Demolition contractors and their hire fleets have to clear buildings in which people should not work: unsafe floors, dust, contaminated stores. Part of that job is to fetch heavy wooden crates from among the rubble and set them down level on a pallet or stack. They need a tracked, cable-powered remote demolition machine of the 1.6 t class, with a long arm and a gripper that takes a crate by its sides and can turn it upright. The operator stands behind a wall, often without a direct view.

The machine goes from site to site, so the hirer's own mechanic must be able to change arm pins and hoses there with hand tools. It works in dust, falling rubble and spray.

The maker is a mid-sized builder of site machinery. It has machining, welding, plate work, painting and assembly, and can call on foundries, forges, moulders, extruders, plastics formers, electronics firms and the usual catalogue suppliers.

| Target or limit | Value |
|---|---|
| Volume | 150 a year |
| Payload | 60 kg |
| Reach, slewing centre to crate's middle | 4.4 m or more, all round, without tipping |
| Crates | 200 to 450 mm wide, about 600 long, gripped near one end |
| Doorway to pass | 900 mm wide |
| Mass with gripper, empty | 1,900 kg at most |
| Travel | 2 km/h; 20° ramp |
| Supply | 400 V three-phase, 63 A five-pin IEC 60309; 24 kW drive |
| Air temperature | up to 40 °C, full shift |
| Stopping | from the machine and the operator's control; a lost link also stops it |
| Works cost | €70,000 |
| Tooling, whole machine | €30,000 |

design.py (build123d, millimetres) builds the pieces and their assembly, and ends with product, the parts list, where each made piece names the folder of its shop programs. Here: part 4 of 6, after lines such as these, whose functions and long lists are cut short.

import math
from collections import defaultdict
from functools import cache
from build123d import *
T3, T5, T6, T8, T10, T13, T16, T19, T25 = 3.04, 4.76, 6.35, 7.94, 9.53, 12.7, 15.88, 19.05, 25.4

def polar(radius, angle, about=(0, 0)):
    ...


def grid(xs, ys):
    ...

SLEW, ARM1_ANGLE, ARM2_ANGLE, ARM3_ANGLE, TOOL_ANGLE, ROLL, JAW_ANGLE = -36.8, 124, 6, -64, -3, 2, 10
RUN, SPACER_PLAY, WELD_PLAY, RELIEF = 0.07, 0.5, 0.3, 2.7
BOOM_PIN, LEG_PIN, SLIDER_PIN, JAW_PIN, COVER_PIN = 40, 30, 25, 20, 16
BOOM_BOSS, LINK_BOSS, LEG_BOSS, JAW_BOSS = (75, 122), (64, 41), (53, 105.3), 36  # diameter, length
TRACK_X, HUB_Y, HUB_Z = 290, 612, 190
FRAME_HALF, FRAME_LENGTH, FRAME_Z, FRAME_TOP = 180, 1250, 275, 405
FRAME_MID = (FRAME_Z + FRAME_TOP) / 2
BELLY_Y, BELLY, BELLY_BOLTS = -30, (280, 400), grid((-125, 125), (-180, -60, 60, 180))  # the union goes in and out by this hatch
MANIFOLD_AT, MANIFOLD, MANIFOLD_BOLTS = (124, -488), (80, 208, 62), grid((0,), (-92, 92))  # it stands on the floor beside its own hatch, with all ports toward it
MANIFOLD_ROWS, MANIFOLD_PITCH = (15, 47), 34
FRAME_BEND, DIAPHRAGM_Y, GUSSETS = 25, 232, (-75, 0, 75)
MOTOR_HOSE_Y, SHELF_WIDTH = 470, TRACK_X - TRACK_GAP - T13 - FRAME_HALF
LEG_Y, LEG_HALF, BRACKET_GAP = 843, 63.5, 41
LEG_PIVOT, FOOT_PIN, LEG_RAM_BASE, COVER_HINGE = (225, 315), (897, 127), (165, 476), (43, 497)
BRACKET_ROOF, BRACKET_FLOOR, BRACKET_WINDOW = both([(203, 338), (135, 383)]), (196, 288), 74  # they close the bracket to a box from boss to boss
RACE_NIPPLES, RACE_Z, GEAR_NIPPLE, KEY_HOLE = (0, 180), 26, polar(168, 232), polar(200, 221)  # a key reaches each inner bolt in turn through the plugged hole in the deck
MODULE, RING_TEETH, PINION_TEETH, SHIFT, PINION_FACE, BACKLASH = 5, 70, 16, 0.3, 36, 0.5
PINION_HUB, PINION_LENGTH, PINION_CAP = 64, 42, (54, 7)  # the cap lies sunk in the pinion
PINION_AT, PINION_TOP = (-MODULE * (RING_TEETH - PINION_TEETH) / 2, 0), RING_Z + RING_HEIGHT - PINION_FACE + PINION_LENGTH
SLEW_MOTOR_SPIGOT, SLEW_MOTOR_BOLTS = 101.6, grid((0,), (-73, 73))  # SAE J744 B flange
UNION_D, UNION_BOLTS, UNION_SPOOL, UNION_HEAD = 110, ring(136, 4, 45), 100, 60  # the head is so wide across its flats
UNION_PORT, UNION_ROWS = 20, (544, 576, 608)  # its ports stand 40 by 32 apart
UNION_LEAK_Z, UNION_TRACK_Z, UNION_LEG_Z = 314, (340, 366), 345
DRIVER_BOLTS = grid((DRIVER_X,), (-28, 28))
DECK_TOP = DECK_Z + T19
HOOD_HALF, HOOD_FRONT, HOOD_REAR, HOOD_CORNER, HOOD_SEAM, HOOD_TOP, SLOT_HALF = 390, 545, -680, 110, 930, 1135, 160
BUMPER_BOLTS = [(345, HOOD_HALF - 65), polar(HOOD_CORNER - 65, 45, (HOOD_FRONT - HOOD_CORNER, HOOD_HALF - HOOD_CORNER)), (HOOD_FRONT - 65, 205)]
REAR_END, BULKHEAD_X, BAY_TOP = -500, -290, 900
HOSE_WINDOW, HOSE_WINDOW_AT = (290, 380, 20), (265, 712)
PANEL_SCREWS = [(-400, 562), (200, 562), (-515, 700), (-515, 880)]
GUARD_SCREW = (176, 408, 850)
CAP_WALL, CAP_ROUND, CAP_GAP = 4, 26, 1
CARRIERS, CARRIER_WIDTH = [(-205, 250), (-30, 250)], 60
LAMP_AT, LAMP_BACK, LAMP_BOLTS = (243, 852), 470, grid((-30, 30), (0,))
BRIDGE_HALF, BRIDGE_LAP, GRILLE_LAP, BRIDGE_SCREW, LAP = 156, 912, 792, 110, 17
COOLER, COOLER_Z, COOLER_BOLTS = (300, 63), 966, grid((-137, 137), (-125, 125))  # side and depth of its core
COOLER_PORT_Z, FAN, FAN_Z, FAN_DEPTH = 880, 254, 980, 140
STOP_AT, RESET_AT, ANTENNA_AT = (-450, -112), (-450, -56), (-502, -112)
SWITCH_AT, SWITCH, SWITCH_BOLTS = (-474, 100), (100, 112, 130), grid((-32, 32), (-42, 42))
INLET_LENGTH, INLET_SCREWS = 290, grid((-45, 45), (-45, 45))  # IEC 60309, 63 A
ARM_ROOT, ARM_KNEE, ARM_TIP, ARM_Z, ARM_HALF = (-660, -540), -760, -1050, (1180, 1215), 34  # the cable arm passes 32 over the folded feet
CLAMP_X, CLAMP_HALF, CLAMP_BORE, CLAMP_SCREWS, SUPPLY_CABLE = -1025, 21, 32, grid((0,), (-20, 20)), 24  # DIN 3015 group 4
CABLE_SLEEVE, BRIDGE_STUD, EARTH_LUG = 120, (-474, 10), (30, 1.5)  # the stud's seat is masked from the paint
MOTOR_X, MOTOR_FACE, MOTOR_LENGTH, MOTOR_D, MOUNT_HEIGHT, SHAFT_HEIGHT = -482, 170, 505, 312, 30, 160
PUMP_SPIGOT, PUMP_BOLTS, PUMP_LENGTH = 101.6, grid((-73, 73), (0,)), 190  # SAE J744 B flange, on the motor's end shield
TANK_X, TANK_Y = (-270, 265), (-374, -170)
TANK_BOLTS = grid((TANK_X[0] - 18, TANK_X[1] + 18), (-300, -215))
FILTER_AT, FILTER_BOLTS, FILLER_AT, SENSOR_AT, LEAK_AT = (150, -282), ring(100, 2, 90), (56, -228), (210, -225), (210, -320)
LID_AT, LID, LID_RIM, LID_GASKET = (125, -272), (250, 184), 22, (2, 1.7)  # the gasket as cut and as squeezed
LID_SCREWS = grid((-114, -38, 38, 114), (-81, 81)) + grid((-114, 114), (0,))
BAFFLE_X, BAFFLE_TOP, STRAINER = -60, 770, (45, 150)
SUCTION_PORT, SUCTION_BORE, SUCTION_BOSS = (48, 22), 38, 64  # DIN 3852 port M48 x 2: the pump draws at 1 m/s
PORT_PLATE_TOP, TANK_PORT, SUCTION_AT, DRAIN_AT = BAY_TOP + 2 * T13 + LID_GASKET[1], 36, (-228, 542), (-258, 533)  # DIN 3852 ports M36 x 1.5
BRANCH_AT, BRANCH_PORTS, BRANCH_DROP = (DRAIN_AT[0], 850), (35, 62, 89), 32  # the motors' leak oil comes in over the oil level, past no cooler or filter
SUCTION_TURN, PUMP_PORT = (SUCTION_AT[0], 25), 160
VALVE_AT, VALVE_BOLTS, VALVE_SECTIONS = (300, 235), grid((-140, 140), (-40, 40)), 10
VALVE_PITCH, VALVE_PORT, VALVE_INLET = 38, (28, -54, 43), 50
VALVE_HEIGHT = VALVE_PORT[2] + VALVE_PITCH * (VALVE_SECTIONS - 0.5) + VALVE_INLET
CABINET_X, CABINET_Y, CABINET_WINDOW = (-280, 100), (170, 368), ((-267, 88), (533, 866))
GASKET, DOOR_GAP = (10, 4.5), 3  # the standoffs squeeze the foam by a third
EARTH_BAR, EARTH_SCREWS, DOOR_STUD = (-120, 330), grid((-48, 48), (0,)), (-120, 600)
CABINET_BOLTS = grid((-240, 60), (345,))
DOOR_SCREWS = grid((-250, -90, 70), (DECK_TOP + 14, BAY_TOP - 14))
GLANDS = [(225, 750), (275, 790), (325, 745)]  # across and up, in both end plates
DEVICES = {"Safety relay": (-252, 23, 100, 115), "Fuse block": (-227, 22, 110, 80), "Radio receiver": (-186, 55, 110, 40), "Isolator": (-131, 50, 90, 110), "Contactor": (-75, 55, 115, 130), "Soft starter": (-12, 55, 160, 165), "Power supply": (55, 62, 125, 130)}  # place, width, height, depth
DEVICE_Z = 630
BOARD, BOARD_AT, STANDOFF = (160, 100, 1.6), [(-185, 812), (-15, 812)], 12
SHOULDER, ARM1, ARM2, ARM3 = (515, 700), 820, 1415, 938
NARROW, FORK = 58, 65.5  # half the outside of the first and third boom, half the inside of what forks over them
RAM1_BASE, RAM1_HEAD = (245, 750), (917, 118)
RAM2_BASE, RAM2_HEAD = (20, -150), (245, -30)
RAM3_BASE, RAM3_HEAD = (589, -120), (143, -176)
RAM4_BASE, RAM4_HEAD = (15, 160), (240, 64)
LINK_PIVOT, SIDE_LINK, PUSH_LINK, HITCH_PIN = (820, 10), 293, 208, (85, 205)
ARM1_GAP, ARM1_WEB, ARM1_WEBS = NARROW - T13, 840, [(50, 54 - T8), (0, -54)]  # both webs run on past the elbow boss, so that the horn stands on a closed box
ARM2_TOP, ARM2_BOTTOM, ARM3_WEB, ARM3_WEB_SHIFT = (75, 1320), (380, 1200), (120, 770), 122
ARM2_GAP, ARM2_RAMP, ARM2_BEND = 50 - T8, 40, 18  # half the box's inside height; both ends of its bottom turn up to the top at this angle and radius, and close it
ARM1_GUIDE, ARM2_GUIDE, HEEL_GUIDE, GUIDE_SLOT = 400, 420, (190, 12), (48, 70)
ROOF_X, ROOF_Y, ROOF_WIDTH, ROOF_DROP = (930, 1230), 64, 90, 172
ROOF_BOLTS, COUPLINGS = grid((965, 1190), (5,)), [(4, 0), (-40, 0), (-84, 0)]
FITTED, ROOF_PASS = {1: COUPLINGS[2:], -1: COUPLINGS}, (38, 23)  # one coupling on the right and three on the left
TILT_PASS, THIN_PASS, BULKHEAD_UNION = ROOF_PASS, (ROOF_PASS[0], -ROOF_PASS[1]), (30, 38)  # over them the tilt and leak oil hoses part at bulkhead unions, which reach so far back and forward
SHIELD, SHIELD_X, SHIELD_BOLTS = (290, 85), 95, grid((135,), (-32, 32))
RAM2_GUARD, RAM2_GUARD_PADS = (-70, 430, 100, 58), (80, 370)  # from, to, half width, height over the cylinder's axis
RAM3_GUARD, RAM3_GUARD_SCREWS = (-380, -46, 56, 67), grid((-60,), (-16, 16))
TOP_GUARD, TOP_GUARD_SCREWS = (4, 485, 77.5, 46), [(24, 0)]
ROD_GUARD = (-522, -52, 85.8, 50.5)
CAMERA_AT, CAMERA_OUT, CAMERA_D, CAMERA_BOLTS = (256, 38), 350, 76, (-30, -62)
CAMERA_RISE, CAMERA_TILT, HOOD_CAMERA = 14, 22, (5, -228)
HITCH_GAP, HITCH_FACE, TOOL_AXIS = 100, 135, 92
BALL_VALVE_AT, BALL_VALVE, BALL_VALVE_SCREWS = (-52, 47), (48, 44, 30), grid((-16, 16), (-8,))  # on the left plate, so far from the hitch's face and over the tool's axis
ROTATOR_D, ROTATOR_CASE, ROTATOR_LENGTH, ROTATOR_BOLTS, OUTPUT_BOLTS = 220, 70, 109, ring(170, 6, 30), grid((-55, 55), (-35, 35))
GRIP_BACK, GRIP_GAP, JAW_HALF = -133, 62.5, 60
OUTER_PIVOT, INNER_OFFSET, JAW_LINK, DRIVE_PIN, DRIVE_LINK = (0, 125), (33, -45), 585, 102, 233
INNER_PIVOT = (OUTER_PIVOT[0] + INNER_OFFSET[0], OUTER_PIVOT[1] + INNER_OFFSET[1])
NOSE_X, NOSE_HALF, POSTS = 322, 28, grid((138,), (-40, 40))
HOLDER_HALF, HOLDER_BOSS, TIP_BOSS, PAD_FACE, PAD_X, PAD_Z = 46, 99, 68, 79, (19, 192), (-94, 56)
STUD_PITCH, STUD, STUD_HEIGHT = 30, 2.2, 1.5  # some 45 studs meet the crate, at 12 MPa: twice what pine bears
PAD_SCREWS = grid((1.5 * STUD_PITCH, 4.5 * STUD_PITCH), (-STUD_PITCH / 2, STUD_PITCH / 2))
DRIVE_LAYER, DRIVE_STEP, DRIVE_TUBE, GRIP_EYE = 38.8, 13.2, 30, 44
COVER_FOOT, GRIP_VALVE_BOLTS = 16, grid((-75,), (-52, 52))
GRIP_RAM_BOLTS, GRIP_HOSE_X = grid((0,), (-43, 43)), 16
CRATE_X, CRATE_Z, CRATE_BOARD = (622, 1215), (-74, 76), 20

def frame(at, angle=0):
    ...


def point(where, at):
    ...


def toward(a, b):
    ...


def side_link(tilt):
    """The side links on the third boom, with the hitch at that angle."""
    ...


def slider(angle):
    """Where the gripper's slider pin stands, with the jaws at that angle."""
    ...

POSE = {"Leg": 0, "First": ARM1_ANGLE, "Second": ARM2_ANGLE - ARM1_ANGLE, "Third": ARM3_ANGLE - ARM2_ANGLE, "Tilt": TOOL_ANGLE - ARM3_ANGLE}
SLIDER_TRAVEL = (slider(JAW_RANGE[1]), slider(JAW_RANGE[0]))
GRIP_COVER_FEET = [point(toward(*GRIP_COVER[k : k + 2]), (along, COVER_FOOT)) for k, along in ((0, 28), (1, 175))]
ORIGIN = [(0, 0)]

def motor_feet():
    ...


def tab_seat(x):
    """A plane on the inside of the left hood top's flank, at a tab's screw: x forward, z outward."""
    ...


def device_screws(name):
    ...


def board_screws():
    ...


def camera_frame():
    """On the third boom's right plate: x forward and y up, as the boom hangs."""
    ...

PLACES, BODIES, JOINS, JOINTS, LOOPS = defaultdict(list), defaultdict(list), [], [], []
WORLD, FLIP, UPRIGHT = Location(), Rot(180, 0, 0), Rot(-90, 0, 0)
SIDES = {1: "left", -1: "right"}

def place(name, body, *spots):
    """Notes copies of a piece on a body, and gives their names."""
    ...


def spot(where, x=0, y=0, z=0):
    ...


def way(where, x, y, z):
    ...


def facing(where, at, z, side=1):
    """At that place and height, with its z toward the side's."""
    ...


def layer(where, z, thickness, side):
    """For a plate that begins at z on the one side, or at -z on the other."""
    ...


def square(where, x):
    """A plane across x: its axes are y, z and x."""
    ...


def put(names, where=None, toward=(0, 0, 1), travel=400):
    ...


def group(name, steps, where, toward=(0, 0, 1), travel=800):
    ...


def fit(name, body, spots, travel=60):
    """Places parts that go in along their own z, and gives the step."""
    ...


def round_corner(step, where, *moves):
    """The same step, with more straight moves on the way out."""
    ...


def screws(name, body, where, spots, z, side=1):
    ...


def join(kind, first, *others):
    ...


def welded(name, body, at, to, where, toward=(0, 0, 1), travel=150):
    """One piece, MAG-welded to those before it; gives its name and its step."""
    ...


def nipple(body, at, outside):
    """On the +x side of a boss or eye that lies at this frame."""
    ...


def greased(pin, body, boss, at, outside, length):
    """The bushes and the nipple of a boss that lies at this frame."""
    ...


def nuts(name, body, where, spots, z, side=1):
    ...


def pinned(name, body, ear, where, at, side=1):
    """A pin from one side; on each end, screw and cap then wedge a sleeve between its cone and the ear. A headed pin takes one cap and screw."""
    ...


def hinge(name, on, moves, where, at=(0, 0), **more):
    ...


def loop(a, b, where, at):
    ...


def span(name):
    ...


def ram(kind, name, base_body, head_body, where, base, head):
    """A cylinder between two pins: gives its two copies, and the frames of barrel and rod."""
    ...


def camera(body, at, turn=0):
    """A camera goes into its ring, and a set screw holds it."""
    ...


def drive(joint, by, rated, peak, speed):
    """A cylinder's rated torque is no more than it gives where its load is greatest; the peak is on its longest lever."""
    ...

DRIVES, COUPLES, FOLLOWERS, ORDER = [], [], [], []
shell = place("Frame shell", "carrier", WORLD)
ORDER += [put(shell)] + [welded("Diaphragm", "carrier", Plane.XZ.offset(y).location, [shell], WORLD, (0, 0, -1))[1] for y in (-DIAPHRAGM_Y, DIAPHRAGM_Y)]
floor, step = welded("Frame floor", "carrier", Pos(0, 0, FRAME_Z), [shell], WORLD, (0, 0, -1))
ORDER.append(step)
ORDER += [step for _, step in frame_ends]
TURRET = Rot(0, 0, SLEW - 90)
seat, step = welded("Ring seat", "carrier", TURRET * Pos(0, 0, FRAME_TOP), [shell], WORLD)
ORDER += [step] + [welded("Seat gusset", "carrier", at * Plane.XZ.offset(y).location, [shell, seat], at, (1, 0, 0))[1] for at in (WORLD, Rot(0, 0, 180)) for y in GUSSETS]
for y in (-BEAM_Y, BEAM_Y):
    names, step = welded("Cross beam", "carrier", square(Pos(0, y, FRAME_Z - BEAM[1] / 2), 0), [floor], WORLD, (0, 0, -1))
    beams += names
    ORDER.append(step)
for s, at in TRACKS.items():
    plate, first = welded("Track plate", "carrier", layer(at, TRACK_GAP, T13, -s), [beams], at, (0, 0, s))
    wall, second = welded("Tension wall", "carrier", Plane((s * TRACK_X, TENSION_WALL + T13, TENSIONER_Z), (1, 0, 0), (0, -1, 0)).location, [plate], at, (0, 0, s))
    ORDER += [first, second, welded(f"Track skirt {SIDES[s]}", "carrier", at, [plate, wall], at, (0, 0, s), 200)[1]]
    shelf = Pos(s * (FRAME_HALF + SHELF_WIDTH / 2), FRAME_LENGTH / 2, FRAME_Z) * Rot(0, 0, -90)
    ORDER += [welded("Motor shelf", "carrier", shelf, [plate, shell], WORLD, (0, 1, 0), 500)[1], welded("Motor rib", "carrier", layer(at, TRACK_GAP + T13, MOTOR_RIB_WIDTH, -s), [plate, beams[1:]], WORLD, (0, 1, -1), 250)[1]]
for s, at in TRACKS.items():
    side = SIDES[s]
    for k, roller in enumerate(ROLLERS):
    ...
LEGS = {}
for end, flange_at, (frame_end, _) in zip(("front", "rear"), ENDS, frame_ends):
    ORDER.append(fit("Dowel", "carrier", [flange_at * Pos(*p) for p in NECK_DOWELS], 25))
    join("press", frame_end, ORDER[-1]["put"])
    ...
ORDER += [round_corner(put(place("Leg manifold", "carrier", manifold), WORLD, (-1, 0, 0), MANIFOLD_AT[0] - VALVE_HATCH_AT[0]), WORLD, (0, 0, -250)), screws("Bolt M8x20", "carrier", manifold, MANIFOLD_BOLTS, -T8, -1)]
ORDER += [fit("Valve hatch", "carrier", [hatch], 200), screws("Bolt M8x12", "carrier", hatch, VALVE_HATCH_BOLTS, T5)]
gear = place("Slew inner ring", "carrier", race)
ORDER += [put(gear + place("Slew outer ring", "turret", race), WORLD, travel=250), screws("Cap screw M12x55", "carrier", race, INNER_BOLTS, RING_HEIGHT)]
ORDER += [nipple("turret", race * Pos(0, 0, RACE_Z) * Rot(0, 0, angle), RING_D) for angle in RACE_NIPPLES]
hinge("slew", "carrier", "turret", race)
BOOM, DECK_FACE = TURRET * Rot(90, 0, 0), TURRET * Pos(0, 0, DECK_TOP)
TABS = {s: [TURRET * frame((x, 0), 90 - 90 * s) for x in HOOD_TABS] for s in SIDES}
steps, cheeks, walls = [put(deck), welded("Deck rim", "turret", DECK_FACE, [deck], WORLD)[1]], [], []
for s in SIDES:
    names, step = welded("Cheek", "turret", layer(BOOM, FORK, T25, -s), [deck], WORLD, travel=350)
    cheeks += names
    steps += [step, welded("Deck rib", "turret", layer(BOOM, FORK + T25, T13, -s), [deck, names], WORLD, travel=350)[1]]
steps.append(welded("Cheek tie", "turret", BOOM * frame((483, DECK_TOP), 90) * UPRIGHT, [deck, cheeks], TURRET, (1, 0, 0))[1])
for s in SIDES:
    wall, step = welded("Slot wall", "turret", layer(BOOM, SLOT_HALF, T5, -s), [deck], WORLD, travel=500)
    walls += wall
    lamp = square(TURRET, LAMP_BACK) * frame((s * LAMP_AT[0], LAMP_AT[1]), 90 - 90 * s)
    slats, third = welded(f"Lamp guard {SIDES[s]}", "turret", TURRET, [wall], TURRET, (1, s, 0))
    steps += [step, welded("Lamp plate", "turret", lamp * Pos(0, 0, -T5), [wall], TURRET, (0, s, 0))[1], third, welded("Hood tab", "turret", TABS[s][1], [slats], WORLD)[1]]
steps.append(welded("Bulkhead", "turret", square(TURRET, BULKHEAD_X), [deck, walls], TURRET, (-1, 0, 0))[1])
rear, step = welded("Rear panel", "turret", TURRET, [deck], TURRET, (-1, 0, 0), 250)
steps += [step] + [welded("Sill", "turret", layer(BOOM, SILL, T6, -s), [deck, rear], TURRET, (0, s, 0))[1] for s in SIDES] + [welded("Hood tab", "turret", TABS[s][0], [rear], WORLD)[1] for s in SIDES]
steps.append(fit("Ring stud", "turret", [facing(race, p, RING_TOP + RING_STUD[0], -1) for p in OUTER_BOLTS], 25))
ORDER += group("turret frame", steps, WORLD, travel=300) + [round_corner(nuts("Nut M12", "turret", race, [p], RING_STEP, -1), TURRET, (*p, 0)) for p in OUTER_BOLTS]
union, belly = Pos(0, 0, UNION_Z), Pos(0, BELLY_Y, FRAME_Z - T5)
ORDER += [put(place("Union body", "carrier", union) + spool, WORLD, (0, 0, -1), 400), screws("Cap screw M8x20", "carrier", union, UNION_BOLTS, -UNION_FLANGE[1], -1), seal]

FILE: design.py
ORDER += [put(place("Belly plate", "carrier", belly), WORLD, (0, 0, -1), 200), screws("Bolt M8x16", "carrier", belly, BELLY_BOLTS, 0, -1)]
ORDER += [fit("Driver packer", "turret", [DECK_FACE], 170), fit("Union driver", "turret", [DECK_FACE * Pos(0, 0, T25)], 170), screws("Cap screw M8x45", "turret", DECK_FACE, DRIVER_BOLTS, T25 + T5)]
ORDER += [fit("Grease nipple", "turret", [DECK_FACE * Pos(*GEAR_NIPPLE)], 15), fit("Deck plug", "turret", [DECK_FACE * Pos(*KEY_HOLE)], 20)]
flange, shoulder = DECK_FACE * Pos(*PINION_AT), TURRET * Pos(*PINION_AT, PINION_TOP)
motor = place("Slew motor", "turret", flange) + place("Slew shaft", "slew pinion", shoulder)
pinion = place("Slew pinion", "slew pinion", shoulder * Pos(0, 0, -PINION_LENGTH))
steps = [put(motor), put(pinion, WORLD, (0, 0, -1), 70), fit("Pinion cap", "slew pinion", [facing(shoulder, (0, 0), PINION_CAP[1] - PINION_LENGTH, -1)]), screws("Sunk screw M10x25", "slew pinion", shoulder, ORIGIN, -PINION_LENGTH, -1)]
ORDER += group("slew drive", steps, WORLD, travel=550) + [screws("Bolt M12x35", "turret", flange, SLEW_MOTOR_BOLTS, 16)]
hinge("slew pinion", "turret", "slew pinion", shoulder)
COUPLES.append({"follows": "slew pinion", "drive": "slew", "ratio": -RING_TEETH / PINION_TEETH, "between": pinion + gear})
drive("slew", motor, 3100, 3900, 36)  # 400 cm3 at 16 MPa through 70:16, less 12% of losses

# Booms
FIRST = BOOM * frame(SHOULDER, POSE["First"])
SECOND = FIRST * frame((ARM1, 0), POSE["Second"])
THIRD = SECOND * frame((ARM2, 0), POSE["Third"])
HITCH = THIRD * frame((ARM3, 0), POSE["Tilt"])
LINK = THIRD * side_link(POSE["Tilt"])
PUSH = THIRD * toward(point(side_link(POSE["Tilt"]), (SIDE_LINK, 0)), point(frame((ARM3, 0), POSE["Tilt"]), HITCH_PIN))


def box_boom(body, at, plate, inside, thickness, webs, bosses, collars=(), guides=()):
    """Two side plates with webs and bosses between them; each boss is a place and the angle of its nipple. The bushes go in after boring and painting."""
    left = place(plate, body, layer(at, inside, thickness, -1))
    steps, between = [put(left)], []
    for name, where in [(name, at * Pos(x, y) * UPRIGHT) for name, x, y in webs] + [("Boom boss", at * frame(*p)) for p in bosses]:
        names, step = welded(name, body, where, [left], at)
        between.append(names)
        steps.append(step)
    right, step = welded(plate, body, layer(at, inside, thickness, 1), between, at)
    steps.append(step)
    for s, side in ((1, right), (-1, left)):
        steps += [welded(name, body, facing(at, p, s * (inside + thickness), s), [side], at, (0, 0, s))[1] for name, p in collars]
        for guide in guides:
            steps.append(welded("Hose guide", body, at * Plane((*guide, s * (inside + thickness)), (0, 0, s), (1, 0, 0)).location, [side], at, (0, 0, s))[1])
    for boss, p in zip(between[len(webs) :], bosses):
        steps += greased(BOOM_PIN, body, boss, at * frame(*p), *BOOM_BOSS)
    return steps


cylinder, RAM1, _ = ram("First", "first ram", "turret", "first boom", BOOM, RAM1_BASE, point(frame(SHOULDER, POSE["First"]), RAM1_HEAD))
ORDER += [put(cylinder, RAM1, (1, 0, 0), 400), *pinned("Shoulder pin", "turret", "Cheek", BOOM, RAM1_BASE)]
steps = box_boom("first boom", FIRST, "First boom plate", ARM1_GAP, T13, [("First boom web", *p) for p in ARM1_WEBS], [((0, 0), 180), ((ARM1, 0), -30)], [("Ram collar", p) for p in (RAM1_HEAD, RAM2_BASE)], [(ARM1_GUIDE, 0)])
ORDER += group("first boom", steps, FIRST, (0, -1, 0), 600) + pinned("Shoulder pin", "turret", "Cheek", FIRST, (0, 0)) + pinned("Narrow pin", "first boom", "Ram collar", FIRST, RAM1_HEAD)
hinge("first boom", "turret", "first boom", FIRST, range=span("First"))
drive("first boom", cylinder, 14500, 24000, 25)  # 88 kN pulling at 16 MPa, less back pressure and friction, on 167 mm at full reach and up to 274; 141 where the boom leans back, and its load is half

cylinder, RAM2, _ = ram("Second", "second ram", "first boom", "second boom", FIRST, RAM2_BASE, point(frame((ARM1, 0), POSE["Second"]), RAM2_HEAD))
ORDER += [put(cylinder, RAM2, (0, -1, 0), 200), *pinned("Narrow pin", "first boom", "Ram collar", FIRST, RAM2_BASE)]
steps = box_boom("second boom", SECOND, "Second boom plate", FORK, T13, [("Second boom top", 0, ARM2_GAP), ("Second boom bottom", 0, 0)], [], [("Boom collar", (0, 0)), ("Boom collar", (ARM2, 0)), ("Ram collar", RAM2_HEAD), ("Ram collar", RAM3_BASE)], [HEEL_GUIDE, (ARM2_GUIDE, 0)])
join("weld", ["Second boom bottom-1"], ["Second boom top-1"])
ORDER += group("second boom", steps, SECOND, (0, 1, 0), 400) + pinned("Shoulder pin", "second boom", "Boom collar", SECOND, (0, 0)) + pinned("Shoulder pin", "second boom", "Ram collar", SECOND, RAM2_HEAD)
hinge("second boom", "first boom", "second boom", SECOND, range=span("Second"))
drive("second boom", cylinder, 11500, 20000, 25)  # 90 kN on 129 to 247 mm

cylinder, RAM3, ROD3 = ram("Third", "third ram", "second boom", "third boom", SECOND, RAM3_BASE, point(frame((ARM2, 0), POSE["Third"]), RAM3_HEAD))
ORDER += [put(cylinder, RAM3, (0, -1, 0), 150), *pinned("Shoulder pin", "second boom", "Ram collar", SECOND, RAM3_BASE)]
steps = box_boom("third boom", THIRD, "Third boom plate", NARROW - T10, T10, [("Third boom web", ARM3_WEB[0], 48 - T8), ("Third boom web", ARM3_WEB[0] + ARM3_WEB_SHIFT, -44)], [((0, 0), 150), ((ARM3, 0), -70), (LINK_PIVOT, 35)], [("Guard collar", RAM4_BASE), ("Ram collar", RAM3_HEAD)])
ORDER += group("third boom", steps, SECOND, (1, 0, 0), 400) + pinned("Shoulder pin", "second boom", "Boom collar", THIRD, (0, 0)) + pinned("Narrow pin", "third boom", "Ram collar", THIRD, RAM3_HEAD)
hinge("third boom", "second boom", "third boom", THIRD, range=span("Third"))
drive("third boom", cylinder, 6600, 14000, 35)  # 90 kN pushing and 62 pulling, on 107 to 227 mm

# Tilt linkage, guards and hitch
cylinder, RAM4, ROD4 = ram("Tilt", "tilt ram", "third boom", "side links", THIRD, RAM4_BASE, point(side_link(POSE["Tilt"]), RAM4_HEAD))
ORDER += [put(cylinder, RAM4, (0, 1, 0), 150), put(place("Top guard", "tilt ram barrel", RAM4), RAM4, (0, 1, 0), 150), screws("Button screw M8x16", "tilt ram barrel", RAM4 * UPRIGHT, TOP_GUARD_SCREWS, TOP_GUARD[3] + T3), *pinned("Link pin", "third boom", "Guard collar", THIRD, RAM4_BASE)]
for s in (1, -1):
    plate, seat = place("Side link", "side links", layer(LINK, FORK, T13, s)), LINK * frame(RAM4_HEAD, -110) * Pos(0, 0, s * (FORK + T13 - LINK_BOSS[1] / 2))
    boss, step = welded("Link boss", "side links", seat, [plate], LINK, (0, 0, -s))
    bush = fit("Link bush", "side links", [facing(seat, (0, 0), -s * LINK_BOSS[1] / 2, -s)], 45)
    join("press", boss, bush["put"])
    ORDER += group(f"{SIDES[-s]} side link", [put(plate), step, bush, nipple("side links", seat, LINK_BOSS[0])], LINK, (0, 0, s), 80)
ORDER += pinned("Link pin", "side links", "Side link", LINK, (0, 0))
ORDER += [fit("Guard pin", "tilt ram rod", [ROD4], 170), screws("Set screw M10x16", "tilt ram rod", square(ROD4, 0), ORIGIN, (BOOM_PIN - RUN) / 2 + 16), put(place("Rod guard", "tilt ram rod", ROD4), ROD4, (0, 1, 0), 150)]
for s in (1, -1):
    ORDER += [fit("Pin cap 40", "tilt ram rod", [facing(ROD4, (0, 0), s * ROD_GUARD[2], s)], 15), screws("Bolt M12x35", "tilt ram rod", ROD4, ORIGIN, s * (ROD_GUARD[2] + 10), s)]
channel = place("Push channel", "push link", PUSH)
ends = [PUSH * frame((x, 0), angle) for x, angle in ((0, 200), (PUSH_LINK, 100))]
eyes = [welded("Boom boss", "push link", at, [channel], PUSH, (s, 0, 0)) for at, s in zip(ends, (-1, 1))]
steps = [put(channel), *[step for _, step in eyes], *[step for (boss, _), at in zip(eyes, ends) for step in greased(BOOM_PIN, "push link", boss, at, *BOOM_BOSS)]]
ORDER += group("push link", steps, PUSH, (0, 1, 0), 200) + pinned("Link pin", "side links", "Side link", PUSH, (0, 0))
TOOL = HITCH * Pos(HITCH_FACE + T19, TOOL_AXIS) * UPRIGHT
face = place("Hitch face", "hitch", square(TOOL, -T19))
steps = [put(face)]
for s in (1, -1):
    plate, step = welded("Hitch plate", "hitch", layer(HITCH, HITCH_GAP, T19, s), [face], HITCH, (-1, 0, 0))
    steps.append(step)
ROTOR = TOOL * Rot(ROLL, 0, 0)
rotator = place("Rotator case", "hitch", TOOL) + place("Rotator output", "gripper", ROTOR)
steps += [put(rotator, TOOL, (1, 0, 0), 100), screws("Bolt M12x40", "hitch", square(TOOL, -T19), ROTATOR_BOLTS, 0, -1)]
ORDER += group("hitch", steps, HITCH, (1, 0, 0), 300)
for at in ((0, 0), HITCH_PIN):
    ORDER += [put(place("Hitch spacer", "hitch", *[HITCH * Pos(*at, s * (HITCH_GAP + FORK) / 2) for s in (1, -1)]), HITCH, (0, 1 if at[1] else -1, 0), 90), *pinned("Hitch pin", "hitch", "Hitch plate", HITCH, at)]
valve = TOOL * Plane((BALL_VALVE_AT[0], HITCH_GAP + T19, BALL_VALVE_AT[1]), (-1, 0, 0), (0, 1, 0)).location
ORDER += [fit("Ball valve", "hitch", [valve]), screws("Cap screw M8x45", "hitch", valve, BALL_VALVE_SCREWS, BALL_VALVE[2])]
hinge("tilt", "third boom", "hitch", HITCH, range=span("Tilt"))
hinge("side links", "third boom", "side links", LINK)
hinge("push link", "side links", "push link", PUSH)
loop("push link", "hitch", HITCH, HITCH_PIN)
drive("tilt", cylinder, 3000, 9000, 50)  # 47 kN pulling, on 66 to 205 mm through the four-bar

# Gripper
GRIP = ROTOR * Pos(ROTATOR_LENGTH + T19 - GRIP_BACK, 0, 0)
hinge("rotator", "hitch", "gripper", square(ROTOR, ROTATOR_CASE), range=[-180, 180])
drive("rotator", rotator, 600, 900, 60)  # 50 cm3 through a 30:1 worm
back = place("Housing back", "gripper", square(GRIP, GRIP_BACK - T19))
steps, plates = [put(back)], []
for s in (1, -1):
    plate, step = welded("Housing plate", "gripper", layer(GRIP, GRIP_GAP, T10, s), [back], GRIP, (1, 0, 0))
    plates += plate
    steps += [step] + [welded("Jaw collar", "gripper", facing(GRIP, (x, side * y), s * (GRIP_GAP + T10), s), [plate], GRIP, (0, 0, s))[1] for x, y in (OUTER_PIVOT, INNER_PIVOT) for side in SIDES]
steps.append(welded("Housing nose", "gripper", square(GRIP, NOSE_X) * frame((0, -GRIP_GAP - T10), 90), [plates], GRIP, (1, 0, 0))[1])
ORDER += group("gripper housing", steps, GRIP, (1, 0, 0), 100) + [screws("Cap screw M12x40", "gripper", square(GRIP, GRIP_BACK), OUTPUT_BOLTS, 0)]
SLIDER = GRIP * Pos(slider(JAW_ANGLE), 0, 0)
cylinder = place("Grip barrel", "gripper", GRIP * Pos(GRIP_BACK, 0, 0)) + place("Grip rod", "slider", SLIDER)
ORDER += [{"put": cylinder, "path": [[15 * v for v in way(GRIP, 1, 0, 0)], [250 * v for v in way(GRIP, 0, 1, 0)]]}, screws("Cap screw M8x30", "gripper", square(GRIP, GRIP_BACK), GRIP_RAM_BOLTS, 14)]
for at in POSTS:
    ORDER += [put(place("Housing post", "gripper", GRIP * Pos(*at)), GRIP, (0, at[1], 0), 150), *[screws("Bolt M8x20", "gripper", GRIP, [at], s * (GRIP_GAP + T10), s) for s in (1, -1)]]
JOINTS.append({"name": "grip", "type": "slide", "on": "gripper", "moves": "slider", "at": spot(SLIDER), "axis": way(GRIP, 1, 0, 0), "range": [round(v - slider(JAW_ANGLE), 2) for v in SLIDER_TRAVEL]})
drive("grip", cylinder, 31000, 35000, 12)  # 50 mm bore behind a reducer at 16 MPa: 2.6 kN a pad
for s, side in SIDES.items():
    half = GRIP if s > 0 else GRIP * FLIP
    outer, inner = half * frame(OUTER_PIVOT, JAW_ANGLE), half * frame(INNER_PIVOT, JAW_ANGLE)
    holder = half * frame(polar(JAW_LINK, JAW_ANGLE, OUTER_PIVOT))
    puller = half * toward(polar(DRIVE_PIN, JAW_ANGLE, OUTER_PIVOT), (slider(JAW_ANGLE), 0))
    body = f"{side} inner link"
    bar = place("Inner bar", body, inner * Pos(JAW_BOSS / 2, 0) * UPRIGHT)
    root, first = welded("Inner root boss", body, inner * Rot(0, 0, 180), [bar], inner, (-1, 0, 0))
    tip, second = welded("Inner tip boss", body, inner * Pos(JAW_LINK, 0), [bar], inner, (1, 0, 0))
    steps = [put(bar), first, second, *greased(JAW_PIN, body, root, inner * Rot(0, 0, 180), JAW_BOSS, 2 * JAW_HALF), *greased(JAW_PIN, body, tip, inner * Pos(JAW_LINK, 0), JAW_BOSS, TIP_BOSS)]
    ORDER += group(body, steps, half, (0, 1, 0), 200) + pinned("Housing pin", "gripper", "Housing plate", inner, (0, 0), s)
    hinge(body, "gripper", body, inner)
    body = f"{side} drive link"
    greased_tube = puller * Pos(0, 0, DRIVE_STEP / 2) * Rot(0, 0, 60)
    tube = place("Drive tube", body, greased_tube)
    lower, step = welded("Drive link", body, puller * Pos(0, 0, DRIVE_STEP - DRIVE_LAYER - T13), [tube], puller, (0, 0, -1))
    steps = [put(tube), step, welded("Drive link", body, puller * Pos(0, 0, DRIVE_LAYER), [tube], puller)[1], welded("Drive spacer", body, puller * Pos(0, 0, DRIVE_STEP / 2 - DRIVE_LAYER - T13), [lower], puller, (0, 0, -1))[1]]
    ORDER += group(body, [*steps, nipple(body, greased_tube, DRIVE_TUBE)], puller, (-1, 0, 0), 400)
    hinge(body, "slider", body, puller, (DRIVE_LINK, 0))
    body = f"{side} outer link"
    channel = place("Outer link", body, outer)
    seat = outer * Rot(0, 0, 150)
    root, step = welded("Outer root boss", body, seat, [channel], outer, (0, -1, 0))
    steps = [put(channel), step] + [welded("Jaw collar", body, facing(outer, (x, 0), z * JAW_HALF, z), [channel], outer, (0, 0, z))[1] for x in (DRIVE_PIN, JAW_LINK) for z in (1, -1)]
    ORDER += group(body, steps + greased(JAW_PIN, body, channel + root, seat, JAW_BOSS, 2 * JAW_HALF), outer, (0, 1, 0), 150) + pinned("Housing pin", "gripper", "Housing plate", outer, (0, 0), s) + pinned("Jaw pin", body, "Outer link", outer, (DRIVE_PIN, 0), s)
    hinge(f"{side} jaw", "gripper", body, outer)
    loop(f"{side} drive link", body, outer, (DRIVE_PIN, 0))
    body, pad = f"{side} holder", holder * Pos(0, -PAD_FACE) * Rot(90, 0, 0)
    boss, backing = place("Holder boss", body, holder), place("Pad back", body, pad * Pos(0, 0, -T8 - T6))
    steps, plates = [put(boss)], []
    for z in (1, -1):
        plate, step = welded("Holder plate", body, layer(holder, HOLDER_HALF - T10, T10, z), [boss], holder, (0, 0, z))
        plates += plate
        steps += [step, welded("Jaw collar", body, facing(holder, INNER_OFFSET, z * HOLDER_HALF, z), [plate], holder, (0, 0, z))[1]]
    join("weld", backing, plates)
    steps += [put(backing, pad), *greased(JAW_PIN, body, boss, holder, JAW_BOSS, HOLDER_BOSS), fit(f"Grip pad {side}", body, [pad]), screws("Sunk screw M6x14", body, pad, PAD_SCREWS, -STUD_HEIGHT)]
    ORDER += group(body, steps, holder, (1, 0, 0), 150) + pinned("Jaw pin", f"{side} outer link", "Outer link", holder, (0, 0), s) + pinned("Holder pin", body, "Holder plate", holder, INNER_OFFSET, s)
    hinge(body, f"{side} outer link", body, holder)
    loop(f"{side} inner link", body, holder, INNER_OFFSET)
lid = GRIP * Pos(0, 0, GRIP_GAP + T10)
ORDER += [*pinned("Slider pin", "slider", None, SLIDER, (0, 0)), fit("Grip valve", "gripper", [lid * Pos(GRIP_VALVE_BOLTS[0][0], 0)]), screws("Cap screw M8x20", "gripper", lid, GRIP_VALVE_BOLTS, 12)]
roof = place("Grip cover roof", "gripper", GRIP)
steps = [put(roof)]
for s, side in SIDES.items():
    wall, step = welded(f"Grip cover side {side}", "gripper", GRIP, [roof], GRIP, (0, s, 0))
    steps += [step, welded("Cover foot", "gripper", lid if s > 0 else lid * Pos(0, 0, T3) * FLIP, [wall], GRIP, (0, s, 0))[1]]
ORDER += group("gripper cover", steps, GRIP, travel=120) + [screws("Bolt M8x12", "gripper", lid, [(x, s * y) for x, y in GRIP_COVER_FEET for s in SIDES], T3)]

# Guards, couplings and camera on the booms
ORDER += [put(place("Front guard", "second ram barrel", RAM2), RAM2, (0, -1, 0), 120), screws("Button screw M8x16", "second ram barrel", RAM2 * UPRIGHT, grid(RAM2_GUARD_PADS, (0,)), -RAM2_GUARD[3] - T5, -1)]
ORDER += [put(place("Belly guard", "third ram rod", ROD3), ROD3, (0, -1, 0), 60), screws("Button screw M8x16", "third ram rod", ROD3 * UPRIGHT, RAM3_GUARD_SCREWS, -RAM3_GUARD[3] - T3, -1)]
ORDER += [put(place("Shield", "second boom", SECOND * Pos(0, 50)), SECOND, (0, 1, 0), 60), screws("Bolt M8x16", "second boom", SECOND * UPRIGHT, SHIELD_BOLTS, 50 + T5)]
ROOFS = {s: SECOND * Pos(0, 0, s * (FORK + T13 + T5 + ROOF_WIDTH / 2)) for s in (1, -1)}
for s, at in ROOFS.items():
    foot = place("Roof foot", "second boom", layer(SECOND, FORK + T13, T5, s))
    ORDER += group(f"{SIDES[-s]} roof", [put(foot), welded("Coupling roof", "second boom", at, [foot], at, (0, 0, s))[1]], at, (0, 0, s), 100)
    ORDER += [screws("Bolt M8x16", "second boom", SECOND, ROOF_BOLTS, s * (FORK + T13 + T5), s)]
    wall = [square(at, ROOF_X[0]) * Pos(*p) for p in ([TILT_PASS] if s > 0 else [TILT_PASS, THIN_PASS])]
    ORDER += [fit("Bulkhead union", "second boom", wall, 35), fit("Panel nut", "second boom", [facing(p, (0, 0), -T5, -1) for p in wall], 35)]
    ORDER += [fit("Quick coupling", "second boom", [square(at, ROOF_X[0]) * Pos(*p) for p in FITTED[s]], 30), nuts("Panel nut", "second boom", square(at, ROOF_X[0]), FITTED[s], -T5, -1)]
ORDER.append(fit("Grommet", "second boom", [square(ROOFS[1], ROOF_X[0]) * Pos(*THIN_PASS)], 15))
mount = THIRD * camera_frame() * Pos(0, 0, NARROW)
CAMERA = mount * Pos(0, CAMERA_RISE, CAMERA_OUT - NARROW) * Rot(0, 0, CAMERA_TILT) * UPRIGHT
arm = place("Camera arm", "third boom", mount)
ORDER += group("camera arm", [put(arm), welded("Camera ring", "third boom", CAMERA, [arm], mount)[1]], mount, travel=60) + [screws("Bolt M8x16", "third boom", mount, grid(CAMERA_BOLTS, (0,)), T8)]
ORDER += camera("third boom", CAMERA, 90)

# Lamps, power unit, tank, valves and cabinet
for s, side in SIDES.items():
    lamp = square(TURRET, LAMP_BACK) * Pos(s * LAMP_AT[0], LAMP_AT[1])
    ORDER += [put(place("Lamp", "turret", lamp) + place("Lamp lens", "turret", lamp), WORLD, travel=200), screws("Bolt M8x20", "turret", lamp, LAMP_BOLTS, -T5, -1)]
    ORDER += [round_corner(put(place(f"Bumper {side}", "turret", TURRET), TURRET, (1, s, 0), 135), WORLD, (0, 0, 500)), screws("Bolt M10x40", "turret", DECK_FACE, [(x, s * y) for x, y in BUMPER_BOLTS], -T19, -1)]
MOTOR = TURRET * Plane((MOTOR_X, MOTOR_FACE, DECK_TOP + MOUNT_HEIGHT + SHAFT_HEIGHT), (-1, 0, 0), (0, 1, 0)).location
steps = [put(place("Electric motor", "turret", MOTOR) + place("Motor shaft", "pump shaft", MOTOR)), put(place("Pump", "turret", MOTOR) + place("Pump shaft", "pump shaft", MOTOR), MOTOR, travel=60), screws("Cap screw M12x35", "turret", MOTOR, PUMP_BOLTS, 14)]
hinge("pump shaft", "turret", "pump shaft", MOTOR)
ORDER += [fit("Motor mount", "turret", [DECK_FACE * Pos(*p) for p in motor_feet()], 30), *group("power unit", steps, WORLD, travel=500), *[round_corner(screws("Bolt M12x35", "turret", DECK_FACE, [p], MOUNT_HEIGHT + 20), TURRET, (math.copysign(45, p[0] - MOTOR_X), 0, 0), (0, 0, 450)) for p in motor_feet()]]
TANK_TOP = TURRET * Pos(0, 0, BAY_TOP)
shell = place("Tank shell", "turret", TURRET)
inside, outside = BOOM * Pos(0, 0, -TANK_Y[1]), BOOM * Pos(0, 0, -TANK_Y[0] - T3)
suction, drain, ports = facing(inside, SUCTION_AT, 0, -1), facing(square(TURRET, TANK_X[1]), DRAIN_AT, 0), TURRET * Pos(0, 0, PORT_PLATE_TOP)
branch = facing(square(TURRET, TANK_X[1]), BRANCH_AT, 0)
inner, step = welded("Tank inner side", "turret", inside, [shell], TURRET, (0, 1, 0))
steps = [put(shell), *[welded("Tank boss", "turret", at * Pos(0, 0, -T5 - T16), [shell], TURRET, (0, 1, 0))[1] for at in (branch, drain)], step, welded("Suction boss", "turret", suction * Pos(0, 0, -T3 - SUCTION_PORT[1]), [inner], WORLD, (0, 0, -1))[1]]
steps.append(welded("Baffle", "turret", square(TURRET, BAFFLE_X), [inner], TURRET, (0, -1, 0), 250)[1])
outer, step = welded("Tank outer side", "turret", outside, [shell], TURRET, (0, -1, 0))
steps += [step, welded("Tank floor", "turret", DECK_FACE, [shell, inner, outer], WORLD, (0, 0, -1))[1], welded("Lid frame", "turret", TANK_TOP * Pos(*LID_AT), [shell], WORLD)[1]]
steps += [welded("Hood carrier", "turret", TANK_TOP * Pos(x, -y), [shell], WORLD)[1] for x, y in CARRIERS]
steps += [fit("Lid gasket", "turret", [TANK_TOP * Pos(*LID_AT, T13)]), fit("Port plate", "turret", [ports * Pos(0, 0, -T13)]), screws("Cap screw M6x25", "turret", ports * Pos(*LID_AT), LID_SCREWS, 0)]
steps += [fit("Return filter", "turret", [ports * Pos(*FILTER_AT)], 240), screws("Cap screw M8x20", "turret", ports * Pos(*FILTER_AT), FILTER_BOLTS, 10), fit("Filler cap", "turret", [ports * Pos(*FILLER_AT)], 70)]
steps += [fit("Oil sensor", "turret", [ports * Pos(*SENSOR_AT)], 210), fit("Leak oil nipple", "turret", [ports * Pos(*LEAK_AT)], 20), fit("Drain plug", "turret", [drain], 25), fit("Leak oil branch", "turret", [branch], 25)]
ORDER += [{"group": "tank", "steps": steps}, {"put": ["@tank"], "path": [[0, 0, 100], [300 * v for v in way(TURRET, 0, -1, 0)]]}, screws("Bolt M10x20", "turret", DECK_FACE, TANK_BOLTS, T5), round_corner(fit("Suction nipple", "turret", [suction], 214), TURRET, (-24.5, 0, 0), (0, 0, 450))]
VALVES = DECK_FACE * Pos(*VALVE_AT)
ORDER += [{"put": place("Valve bank", "turret", VALVES), "path": [[-30 * v for v in way(TURRET, 1, 0, 0)], [0, 0, 480]]}, screws("Bolt M10x25", "turret", VALVES, VALVE_BOLTS, 12)]
PANEL = TURRET * Plane((0, CABINET_Y[0] + T3, 0), (1, 0, 0), (0, 1, 0)).location
on_panel = lambda spots: [(x, -z) for x, z in spots]
shell = place("Cabinet shell", "turret", TURRET)
ends = [welded("Cabinet end", "turret", square(TURRET, x), [shell], TURRET, (s, 0, 0)) for x, s in ((CABINET_X[0], -1), (CABINET_X[1] - T5, 1))]
OPENING = BOOM * Pos(0, 0, -CABINET_Y[1])
front, step = welded("Cabinet front", "turret", OPENING, [shell, *[names for names, _ in ends]], TURRET, (0, 1, 0))
steps = [put(shell), *[step for _, step in ends], step]
steps += [welded("Hood carrier", "turret", TANK_TOP * Pos(*p), [shell], WORLD)[1] for p in CARRIERS]
posts = place("Standoff", "turret", *[PANEL * Pos(*p, -T3) for p in on_panel(board_screws())])
clinch = nuts("Clinch nut", "turret", PANEL, on_panel([p for name in DEVICES for p in device_screws(name)]), -T3, -1)
stops, gasket = place("Door standoff", "turret", *[facing(OPENING, p, T3, -1) for p in DOOR_SCREWS]), place("Door gasket", "turret", OPENING * Pos(0, 0, -GASKET[1]))
join("press", shell, posts, clinch["put"])
join("press", front, stops)
join("glue", front, gasket)
steps += [put(posts, PANEL, (0, 0, -1), 20), clinch, *[round_corner(put(stops[k::2], OPENING, travel=12), TURRET, (0, 0, 40 - 80 * k), (0, 60, 0)) for k in (0, 1)], put(gasket, TURRET, (0, 1, 0), 30)]
steps += [fit("Cable gland", "turret", [facing(square(TURRET, x), p, 0, s) for p in GLANDS], 15) for x, s in zip(CABINET_X, (-1, 1))]
for name, (x, *_) in DEVICES.items():
    steps += [fit(name, "turret", [PANEL * Pos(x, -DEVICE_Z)], 220), screws("Cap screw M4x10", "turret", PANEL, on_panel(device_screws(name)), 5)]
BOARDS = [PANEL * Pos(*p, STANDOFF - T3) * Rot(0, 0, 180) for p in on_panel(BOARD_AT)]
steps += [fit("Valve board", "turret", BOARDS, 220), screws("Button screw M3x8", "turret", PANEL, on_panel(board_screws()), STANDOFF - T3 + BOARD[2])]
ORDER += [{"group": "cabinet", "steps": steps}, {"put": ["@cabinet"], "path": [[0, 0, 90], [300 * v for v in way(TURRET, 0, 1, 0)]]}, round_corner(screws("Bolt M8x16", "turret", DECK_FACE, CABINET_BOLTS, T3), TURRET, (0, 0, 100), (0, 200, 0))]
earth = DECK_FACE * Pos(*EARTH_BAR, T3)
ORDER += [round_corner(step, TURRET, (0, 200, 0)) for step in (fit("Earth bar", "turret", [earth], 90), fit("Cap screw M6x25", "turret", [earth * Pos(*p, 14) for p in EARTH_SCREWS], 100))]
DOOR = OPENING * Pos(0, 0, -DOOR_GAP - T3)
door, stud = place("Cabinet door", "turret", DOOR), place("Earth stud", "turret", DOOR * Pos(*DOOR_STUD))
join("press", door, stud)
ORDER += [{"group": "door", "steps": [put(door), put(stud, DOOR, (0, 0, -1), 20), nuts("Lock nut M6", "turret", DOOR, [DOOR_STUD], T3)]}, round_corner(put(["@door"], TURRET, (0, 1, 0), 3), TURRET, (0, 0, 90), (0, 100, 0))]
ORDER.append(screws("Button screw M6x10", "turret", DOOR, DOOR_SCREWS, 0, -1))

for s, wall in zip(SIDES, walls):
    trim = place("Edge trim", "turret", layer(BOOM, SLOT_HALF, T5, -s) * Pos(*HOSE_WINDOW_AT))
    join("clamp", [wall], trim)
    ORDER.append({"put": trim, "in_place": "wound"})  # a strip off the roll, pushed on along the rim

# Hood
ROOF, grille = TURRET * Pos(0, 0, HOOD_TOP), square(TURRET, HOOD_REAR + T6) * Pos(0, COOLER_Z)

switch, CLAMP = ROOF * Pos(*SWITCH_AT), TURRET * Pos(CLAMP_X, 0, ARM_Z[1] + CLAMP_HALF)
INLET = facing(square(switch, -SWITCH[0] / 2), (0, SWITCH[2] / 2), 0, -1)
rear_laps, front_laps = (grid((-BRIDGE_SCREW, BRIDGE_SCREW), (z,)) for z in (GRILLE_LAP, BRIDGE_LAP))
bridge, buttons = place("Bridge", "turret", TURRET), {"Stop button": STOP_AT, "Reset button": RESET_AT, "Antenna": ANTENNA_AT}
BOND = facing(ROOF, BRIDGE_STUD, 0, -1)
stud = place("Earth stud", "turret", BOND)
join("press", bridge, stud)
steps = [put(bridge), welded("Cable arm", "turret", TURRET, [bridge], WORLD)[1], put(stud, WORLD, travel=20), fit("Earth lug", "turret", [BOND * Pos(0, 0, T5)], 20), nuts("Lock nut M6", "turret", BOND, ORIGIN, T5 + EARTH_LUG[1])]
steps += [fit("Cable gland", "turret", [facing(ROOF, SWITCH_AT, -T5, -1)], 15), fit("Main switch", "turret", [switch]), screws("Button screw M6x16", "turret", switch, SWITCH_BOLTS, -T5, -1)]
steps += [*[fit(name, "turret", [ROOF * Pos(*p)]) for name, p in buttons.items()], fit("Panel nut", "turret", [facing(ROOF, p, -T5, -1) for p in buttons.values()], 50)]
steps += [put(place("Oil cooler", "turret", grille * Pos(0, 0, T5)), TURRET, (0, 1, 0), 320), screws("Bolt M8x16", "turret", grille, COOLER_BOLTS, 0, -1)]
ORDER += group("bridge", steps, WORLD, travel=400) + [screws("Bolt M8x25", "turret", square(TURRET, HOOD_REAR), rear_laps, 0, -1), screws("Bolt M8x20", "turret", square(TURRET, BULKHEAD_X), front_laps, 2 * T5)]
for x, s, laps in ((HOOD_REAR + T6 + T5, 1, rear_laps), (BULKHEAD_X, -1, front_laps)):
    ORDER += [round_corner(nuts("Lock nut M8", "turret", square(TURRET, x), [p], 0, s), TURRET, (0, p[0], 0), (0, 0, 400)) for p in laps]
for s, side in SIDES.items():
    ORDER += [put(place(f"Side panel {side}", "turret", TURRET), TURRET, (1, s, 2), 200), screws("Bolt M6x10", "turret", BOOM, PANEL_SCREWS, -s * HOOD_HALF, -s), screws("Button screw M6x10", "turret", BOOM, [GUARD_SCREW[1:]], -s * HOOD_HALF, -s), screws("Button screw M6x10", "turret", square(TURRET, HOOD_FRONT), [(s * GUARD_SCREW[0], GUARD_SCREW[2])], 0)]
    seats = [at * tab_seat(0).location * Pos(0, 0, CAP_WALL) for at in TABS[s]]
    ORDER += [fit(f"Hood top {side}", "turret", [TURRET], 260), fit("Washer M6", "turret", seats), fit("Button screw M6x12", "turret", [at * Pos(0, 0, 1.6) for at in seats], 18)]
HOOD_EYE = ROOF * Plane((*HOOD_CAMERA, T3 + CAMERA_D / 2 + 7), (0, 1, 0), (-1, 0, 0)).location
foot = place("Camera foot", "turret", ROOF)
ORDER += group("camera foot", [put(foot), welded("Camera ring", "turret", HOOD_EYE, [foot], WORLD)[1]], WORLD, travel=60)
ORDER += [fit("Washer M6", "turret", [ROOF * Pos(*p) for p in CARRIERS]), screws("Button screw M6x12", "turret", ROOF, CARRIERS, 1.6), screws("Button screw M6x16", "turret", ROOF, [(x, -y) for x, y in CARRIERS], T3), *camera("turret", HOOD_EYE)]
ORDER += [fit("Supply inlet", "turret", [INLET], 60), fit("Cap screw M6x20", "turret", [INLET * Pos(*p, 8) for p in INLET_SCREWS], 120)]
lower, sleeve, upper = [place(name, "turret", at) for name, at in (("Cable clamp", CLAMP * FLIP), ("Cable sleeve", CLAMP), ("Cable clamp", CLAMP))]
join("clamp", lower + upper, sleeve)
ORDER += [*[put(names, WORLD, travel=60) for names in (lower, sleeve, upper)], screws("Cap screw M6x60", "turret", CLAMP, CLAMP_SCREWS, CLAMP_HALF), nuts("Lock nut M6", "turret", CLAMP, CLAMP_SCREWS, -CLAMP_HALF - T5, -1)]

ORDER.append(put(place("Crate", "crate", GRIP), GRIP, (1, 0, 0), 300))
JOINTS.append({"name": "crate", "type": "slide", "on": "gripper", "moves": "crate", "at": spot(GRIP, CRATE_X[0]), "axis": way(GRIP, 1, 0, 0), "range": [0, 200], "loose": True})


# ---- Hoses and cables
CABLES, HOSE, RAM_HOSE, BEND = [], 13, 19, 3.5  # diameters of the hoses of 8 and 12.7 bore: a boom cylinder's 42 l/min run at 5.5 m/s; bend radius in diameters
LANE, LAYER = 21, 20  # how far apart the hoses lie along a boom
LEAK_HOSE, HOSE_END = 10, 50  # the leak oil hoses have 6 bore; a crimped end is so long and straight
RAM1_LOOPS = {-1: ((165, 114), 105, (30, 114)), 1: ((135, 104), 72, (35, 92))}  # the first cylinder's hoses: angle and lane of the elbow on the valve bank, radius of the loop, angle and lane of the elbow on the barrel


def cable(d, *runs, finish="black rubber"):
    """Each run is a body, a frame and stations in it: a corner to be rounded, or a point with the direction there."""
    stations = [(body, Vector(spot(at, *p[:3])), p[3:] and Vector(way(at, *p[3:]))) for body, at, *points in runs for p in points]
    legs = [(b[1] - a[1]).normalized() for a, b in zip(stations, stations[1:])]
    through = []
    for (body, p, given), before, after in zip(stations, [None, *legs], [*legs, None]):
        if given or not (before and after):
            through.append((body, p, given or before or after))
            continue
        turn = before.get_angle(after)
        reach, parts = BEND * d * math.tan(math.radians(turn) / 2), math.ceil(turn / 50)
        arc = Edge.make_tangent_arc(p - before * reach, before, p + after * reach) if turn > 2 else None
        through += [(body, arc @ (k / parts), arc % (k / parts)) for k in range(parts + 1)] if arc else [(body, p, before)]
    CABLES.append({"d": d, "finish": finish, "through": [[body, [round(v, 1) for v in p], [round(v, 3) for v in along]] for body, p, along in through]})


def turret(*points):
    return ("turret", TURRET, *points)


def port(section, column):
    x, y, z = VALVE_PORT
    return (VALVE_AT[0] + column * x, VALVE_AT[1] + y, DECK_TOP + z + VALVE_PITCH * section)


def up_the_boom(side, lane, outer, *start):
    """From the turret, under the shoulder and past its axis, through the first boom's guide; side 1 is the right."""
    y, z = LANE * lane, side * (120 + LAYER * outer)
    x, level = point(frame(SHOULDER, ARM1_ANGLE), (-125, y))
    return [turret(*start, (x, start[-1][1], level)), ("first boom", FIRST, (170, y, -start[-1][1], 1, 0, 0), (ARM1_GUIDE, y, z - side * 18, 1, 0, 0))]


def near_side(start, y):
    return start, (start[0] + 2 * (y - 115), y, start[2])


def far_side(start, outer, shift=0, drop=0):
    """Through the windows of both cheeks."""
    x, z = start[0] + shift, start[2] - drop
    return (*start, 0, -1, 0), (x, FORK + T25, z, 0, -1, 0), (x, -120 - LAYER * outer, z)


def over_the_elbow(side, lane, outer):
    y, z = LANE * lane, side * (122 + LAYER * outer)
    return [("first boom", FIRST, (ARM1 - 200, 60 + y, z, 1, 0.2, 0), (ARM1 + y, y / 3, z, 0.4, -1, 0)), ("second boom", SECOND, (HEEL_GUIDE[0], HEEL_GUIDE[1] + y, z, 1, -0.15, 0), (ARM2_GUIDE, y, z, 1, 0, 0))]


def to_coupling(side, k):
    return ("second boom", ROOFS[side], (ROOF_X[0] - 160, COUPLINGS[k][0], 0, 1, 0, 0), (ROOF_X[0] - 22, COUPLINGS[k][0], 0, 1, 0, 0))


def from_coupling(side, k):
    return ("second boom", ROOFS[side], (ROOF_X[0] + 85, COUPLINGS[k][0], 0, 1, 0, 0))


def to_union(side, at):
    return ("second boom", ROOFS[side], *[(ROOF_X[0] - BULKHEAD_UNION[0] - back, *at, 1, 0, 0) for back in (HOSE_END, 0)])


def from_union(side, at, end=ROOF_X[1]):
    return ("second boom", ROOFS[side], *[(x, *at, 1, 0, 0) for x in (ROOF_X[0] + BULKHEAD_UNION[1], end)])


def manifold_port(row, k):
    """The lower (0) or upper (1) row, counted from the rear."""
    return (MANIFOLD_AT[0] - MANIFOLD[0] / 2, MANIFOLD_AT[1] + MANIFOLD_PITCH * (2.5 - k), FRAME_Z + T8 + MANIFOLD_ROWS[row])


def to_branch(k, y, z):
    """From that lane of the boom slot through the right wall's window, and up to the tank's leak oil branch."""
    x = TANK_X[1] + BRANCH_PORTS[k]
    return (x, y, z), (x, BRANCH_AT[0], z), (x, BRANCH_AT[0], BRANCH_AT[1] - BRANCH_DROP)


def to_block(body, at, column, y, side, slant=0):
    """Into the side of a cylinder's load-holding valve."""
    return (body, at, (190 + 18 * column, y, side * 24, slant, 0, -side))


def behind_the_barrel(start, column):
    """Past the first cylinder's base pin, and back to its valve in a free loop that takes up the swing."""
    (x, _, z), ((angle, lane), radius, (end_angle, end_lane)) = start, RAM1_LOOPS[column]
    (past, level), (dx, dz) = polar(4 * RAM_HOSE, angle, (x, z)), polar(1, angle)
    body, at, end = to_block("first ram barrel", RAM1, -column, 67, -1)
    centre = point(frame(end[:2], end_angle), (radius + LAYER, radius))
    loop = [(*polar(radius, end_angle + a, centre), -end_lane, *polar(1, end_angle + a - 90), 0) for a in (90, 45, 0, -45, -90)]
    return turret(start, (x, lane, z), (past, lane, level, dx, 0, dz)), (body, at, *loop, (*end[:2], -end_lane), end)


# Oil: tank, pump, valve bank, cooler, filter
PUMP_END, VALVE_TOP, COOLER_X = MOTOR_FACE + PUMP_PORT, DECK_TOP + VALVE_HEIGHT, HOOD_REAR + T6 + T5 + COOLER[1] / 2
cable(50, turret(*[(*p, SUCTION_AT[1]) for p in ((SUCTION_AT[0], TANK_Y[1] + 50), SUCTION_TURN, point(toward((MOTOR_X, PUMP_END), SUCTION_TURN), (55, 0)))]))  # bore 38: 1 m/s
cable(25, turret((MOTOR_X + 50, PUMP_END, 757), (MOTOR_X + 50, 320, 1045), (-100, 315, 1045), (340, 260, 1045), (340, 260, VALVE_TOP)))  # bore 16: 5.5 m/s
cable(25, turret((260, 205, VALVE_TOP), (260, 200, 1045), (-330, 195, 1060), (COOLER_X, 245, 1065), (COOLER_X, 245, COOLER_PORT_Z), (COOLER_X, COOLER[0] / 2, COOLER_PORT_Z)))
cable(25, turret((COOLER_X, -COOLER[0] / 2, COOLER_PORT_Z), (COOLER_X, -310, COOLER_PORT_Z), *[(x, y, PORT_PLATE_TOP + 36) for x, y in ((-400, -310), (-10, -310), (55, FILTER_AT[1]), (FILTER_AT[0] - 56, FILTER_AT[1]))]))
cable(10, turret((300, 255, VALVE_TOP), (300, 255, 995), (200, 292, 995), (MOTOR_X, 292, 995), (MOTOR_X, 292, 801)))  # load signal to the pump's regulator
cable(HOSE, turret((MOTOR_X - 20, 215, 761), (MOTOR_X - 34, 215, 915), (MOTOR_X - 34, -230, 915), (-470, -342, 1020), (60, -342, 1020), (*LEAK_AT, 1020), (*LEAK_AT, PORT_PLATE_TOP + 35)))  # the pump's leak oil

# Two hoses from each valve section, from the lowest: second boom, third boom, tilt, grip, rotator, first boom, both tracks, outriggers, slew
for outer, c in enumerate((-1, 1)):
    cable(RAM_HOSE, up_the_boom(-1, -2, outer, *near_side(port(0, c), 120 + LAYER * outer))[0], ("second ram barrel", RAM2, (80 + 18 * c, 70, -115 - LAYER * outer, 1, -0.2, 0)), to_block("second ram barrel", RAM2, c, 57, -1, 0.2))
    cable(RAM_HOSE, *up_the_boom(1, -1, outer, *far_side(port(1, -c), outer)), *over_the_elbow(1, -1, outer), ("second boom", SECOND, (610, -120, 135 + 24 * outer, 1, -0.8, 0)), to_block("third ram barrel", RAM3, c, -58, 1))
    cable(HOSE, *up_the_boom(-1, outer, 1, *near_side(port(4, -c), 140 - LAYER * outer)), *over_the_elbow(-1, outer, 1), to_coupling(-1, 1 - outer))
for side, lane, start, brow in ((1, 1, far_side(port(2, -1), 1), (1440, -142, 1560)), (-1, -1, near_side(port(2, 1), 120), (1440, 172, 1556))):
    cable(RAM_HOSE, *up_the_boom(side, lane, side > 0, *start), *over_the_elbow(side, lane, side > 0), to_union(side, TILT_PASS))
    cable(RAM_HOSE, from_union(side, TILT_PASS), ("second boom", TURRET, (*brow, 1, 0, -0.1)), to_block("tilt ram barrel", RAM4, 1, -52, side, 0.6))
cable(HOSE, *up_the_boom(1, 0, 0, *far_side(port(3, -1), 0, 30, 28)), *over_the_elbow(1, 0, 0), to_coupling(1, 2))
cable(HOSE, *up_the_boom(-1, -1, 1, *near_side(port(3, 1), 140)), *over_the_elbow(-1, -1, 1), to_coupling(-1, 2))
for c in (-1, 1):
    for section, level in zip((6, 7, 8), UNION_ROWS):
        aside = 6 * (8 - section) * (c > 0)  # the inner track hoses keep off the first cylinder's loops
        (x, y, z), lane = port(section, c), 140 - 8 * c + aside
        cable(RAM_HOSE if section == 8 else HOSE, turret((x, y, z), (x - 40 - 2 * aside, lane, z), (c * UNION_PORT, 146 if section == 8 else lane - 8 * (c + 1), level), (c * UNION_PORT, UNION_HEAD / 2, level)))
    (x, y, z), lane, level = port(9, c), 132, 635 - 15 * c
    cable(HOSE, turret((x, y, z), (x, lane, z), (PINION_AT[0] - 72, lane, level), (PINION_AT[0] - 72, 38, level)))
    cable(RAM_HOSE, *behind_the_barrel(port(5, c), c))

    # Under the union: to the outrigger valves and the track motors
    k = (1 - c) // 2
    end, lane = manifold_port(1, k), 11 * c - 44
    cable(RAM_HOSE, ("carrier", WORLD, *[(c * UNION_PORT, 4 - UNION_D / 2 - out, UNION_LEG_Z, 0, -1, 0) for out in (0, HOSE_END)], (lane, -300, end[2], 0, -1, 0), (lane, *end[1:]), end))
    for s in SIDES:
        cable(HOSE, ("carrier", WORLD, (s * UNION_PORT, UNION_D / 2 - 4, UNION_TRACK_Z[1 - k]), (s * UNION_PORT, 180, 352 + 9 * c), (128 * s, MOTOR_HOSE_Y + 9 * c, 352 + 9 * c), (128 * s, MOTOR_HOSE_Y + 9 * c, HUB_Z + 14 * c), (128 * s, HUB_Y - 64, HUB_Z + 14 * c)))

    # From the outrigger valves through the necks to each cylinder; the folding leg draws on a bow in the frame
    for leg, at in LEGS.items():
        s, out = (1 if "left" in leg else -1), (-1 if "front" in leg else 1)
        x, y, turn = s * (30 + 8 * c), out * (LEG_Y - 11 * c), k if s > 0 else 3 - k
        if out < 0:
            start, lane = manifold_port(0, turn), 22 * turn - 128
            bow = [(lane, *start[1:]), (lane, start[1] - HOSE_END, start[2], 0, -1, 0)]
        else:
            start, lane = manifold_port(1, 2 + turn), -86 - 15 * (turn // 2)
            level = FRAME_MID + 9 * c
            bow = [(lane, *start[1:]), (lane, -DIAPHRAGM_Y, level, 0, 1, 0), (lane, DIAPHRAGM_Y, level, 0, 1, 0), (88 + 8 * c, 410, 311 + 10 * s, 0, 1, 0)]
        neck = [(x, out * (FRAME_LENGTH / 2 + T19), FRAME_MID + 8 * s, 0, out, 0), (x, y, FRAME_MID), (s * (BRACKET_WINDOW - 3), y, 386, s, 0, 1.15)]
        cable(HOSE, ("carrier", WORLD, start, *bow, *neck), (f"{leg} barrel", at * toward(LEG_RAM_BASE, FOOT_PIN), *[(along, -52, -11 * c * out * way(at, 0, 0, 1)[1], 1, 0, 0) for along in (25, 150)]))
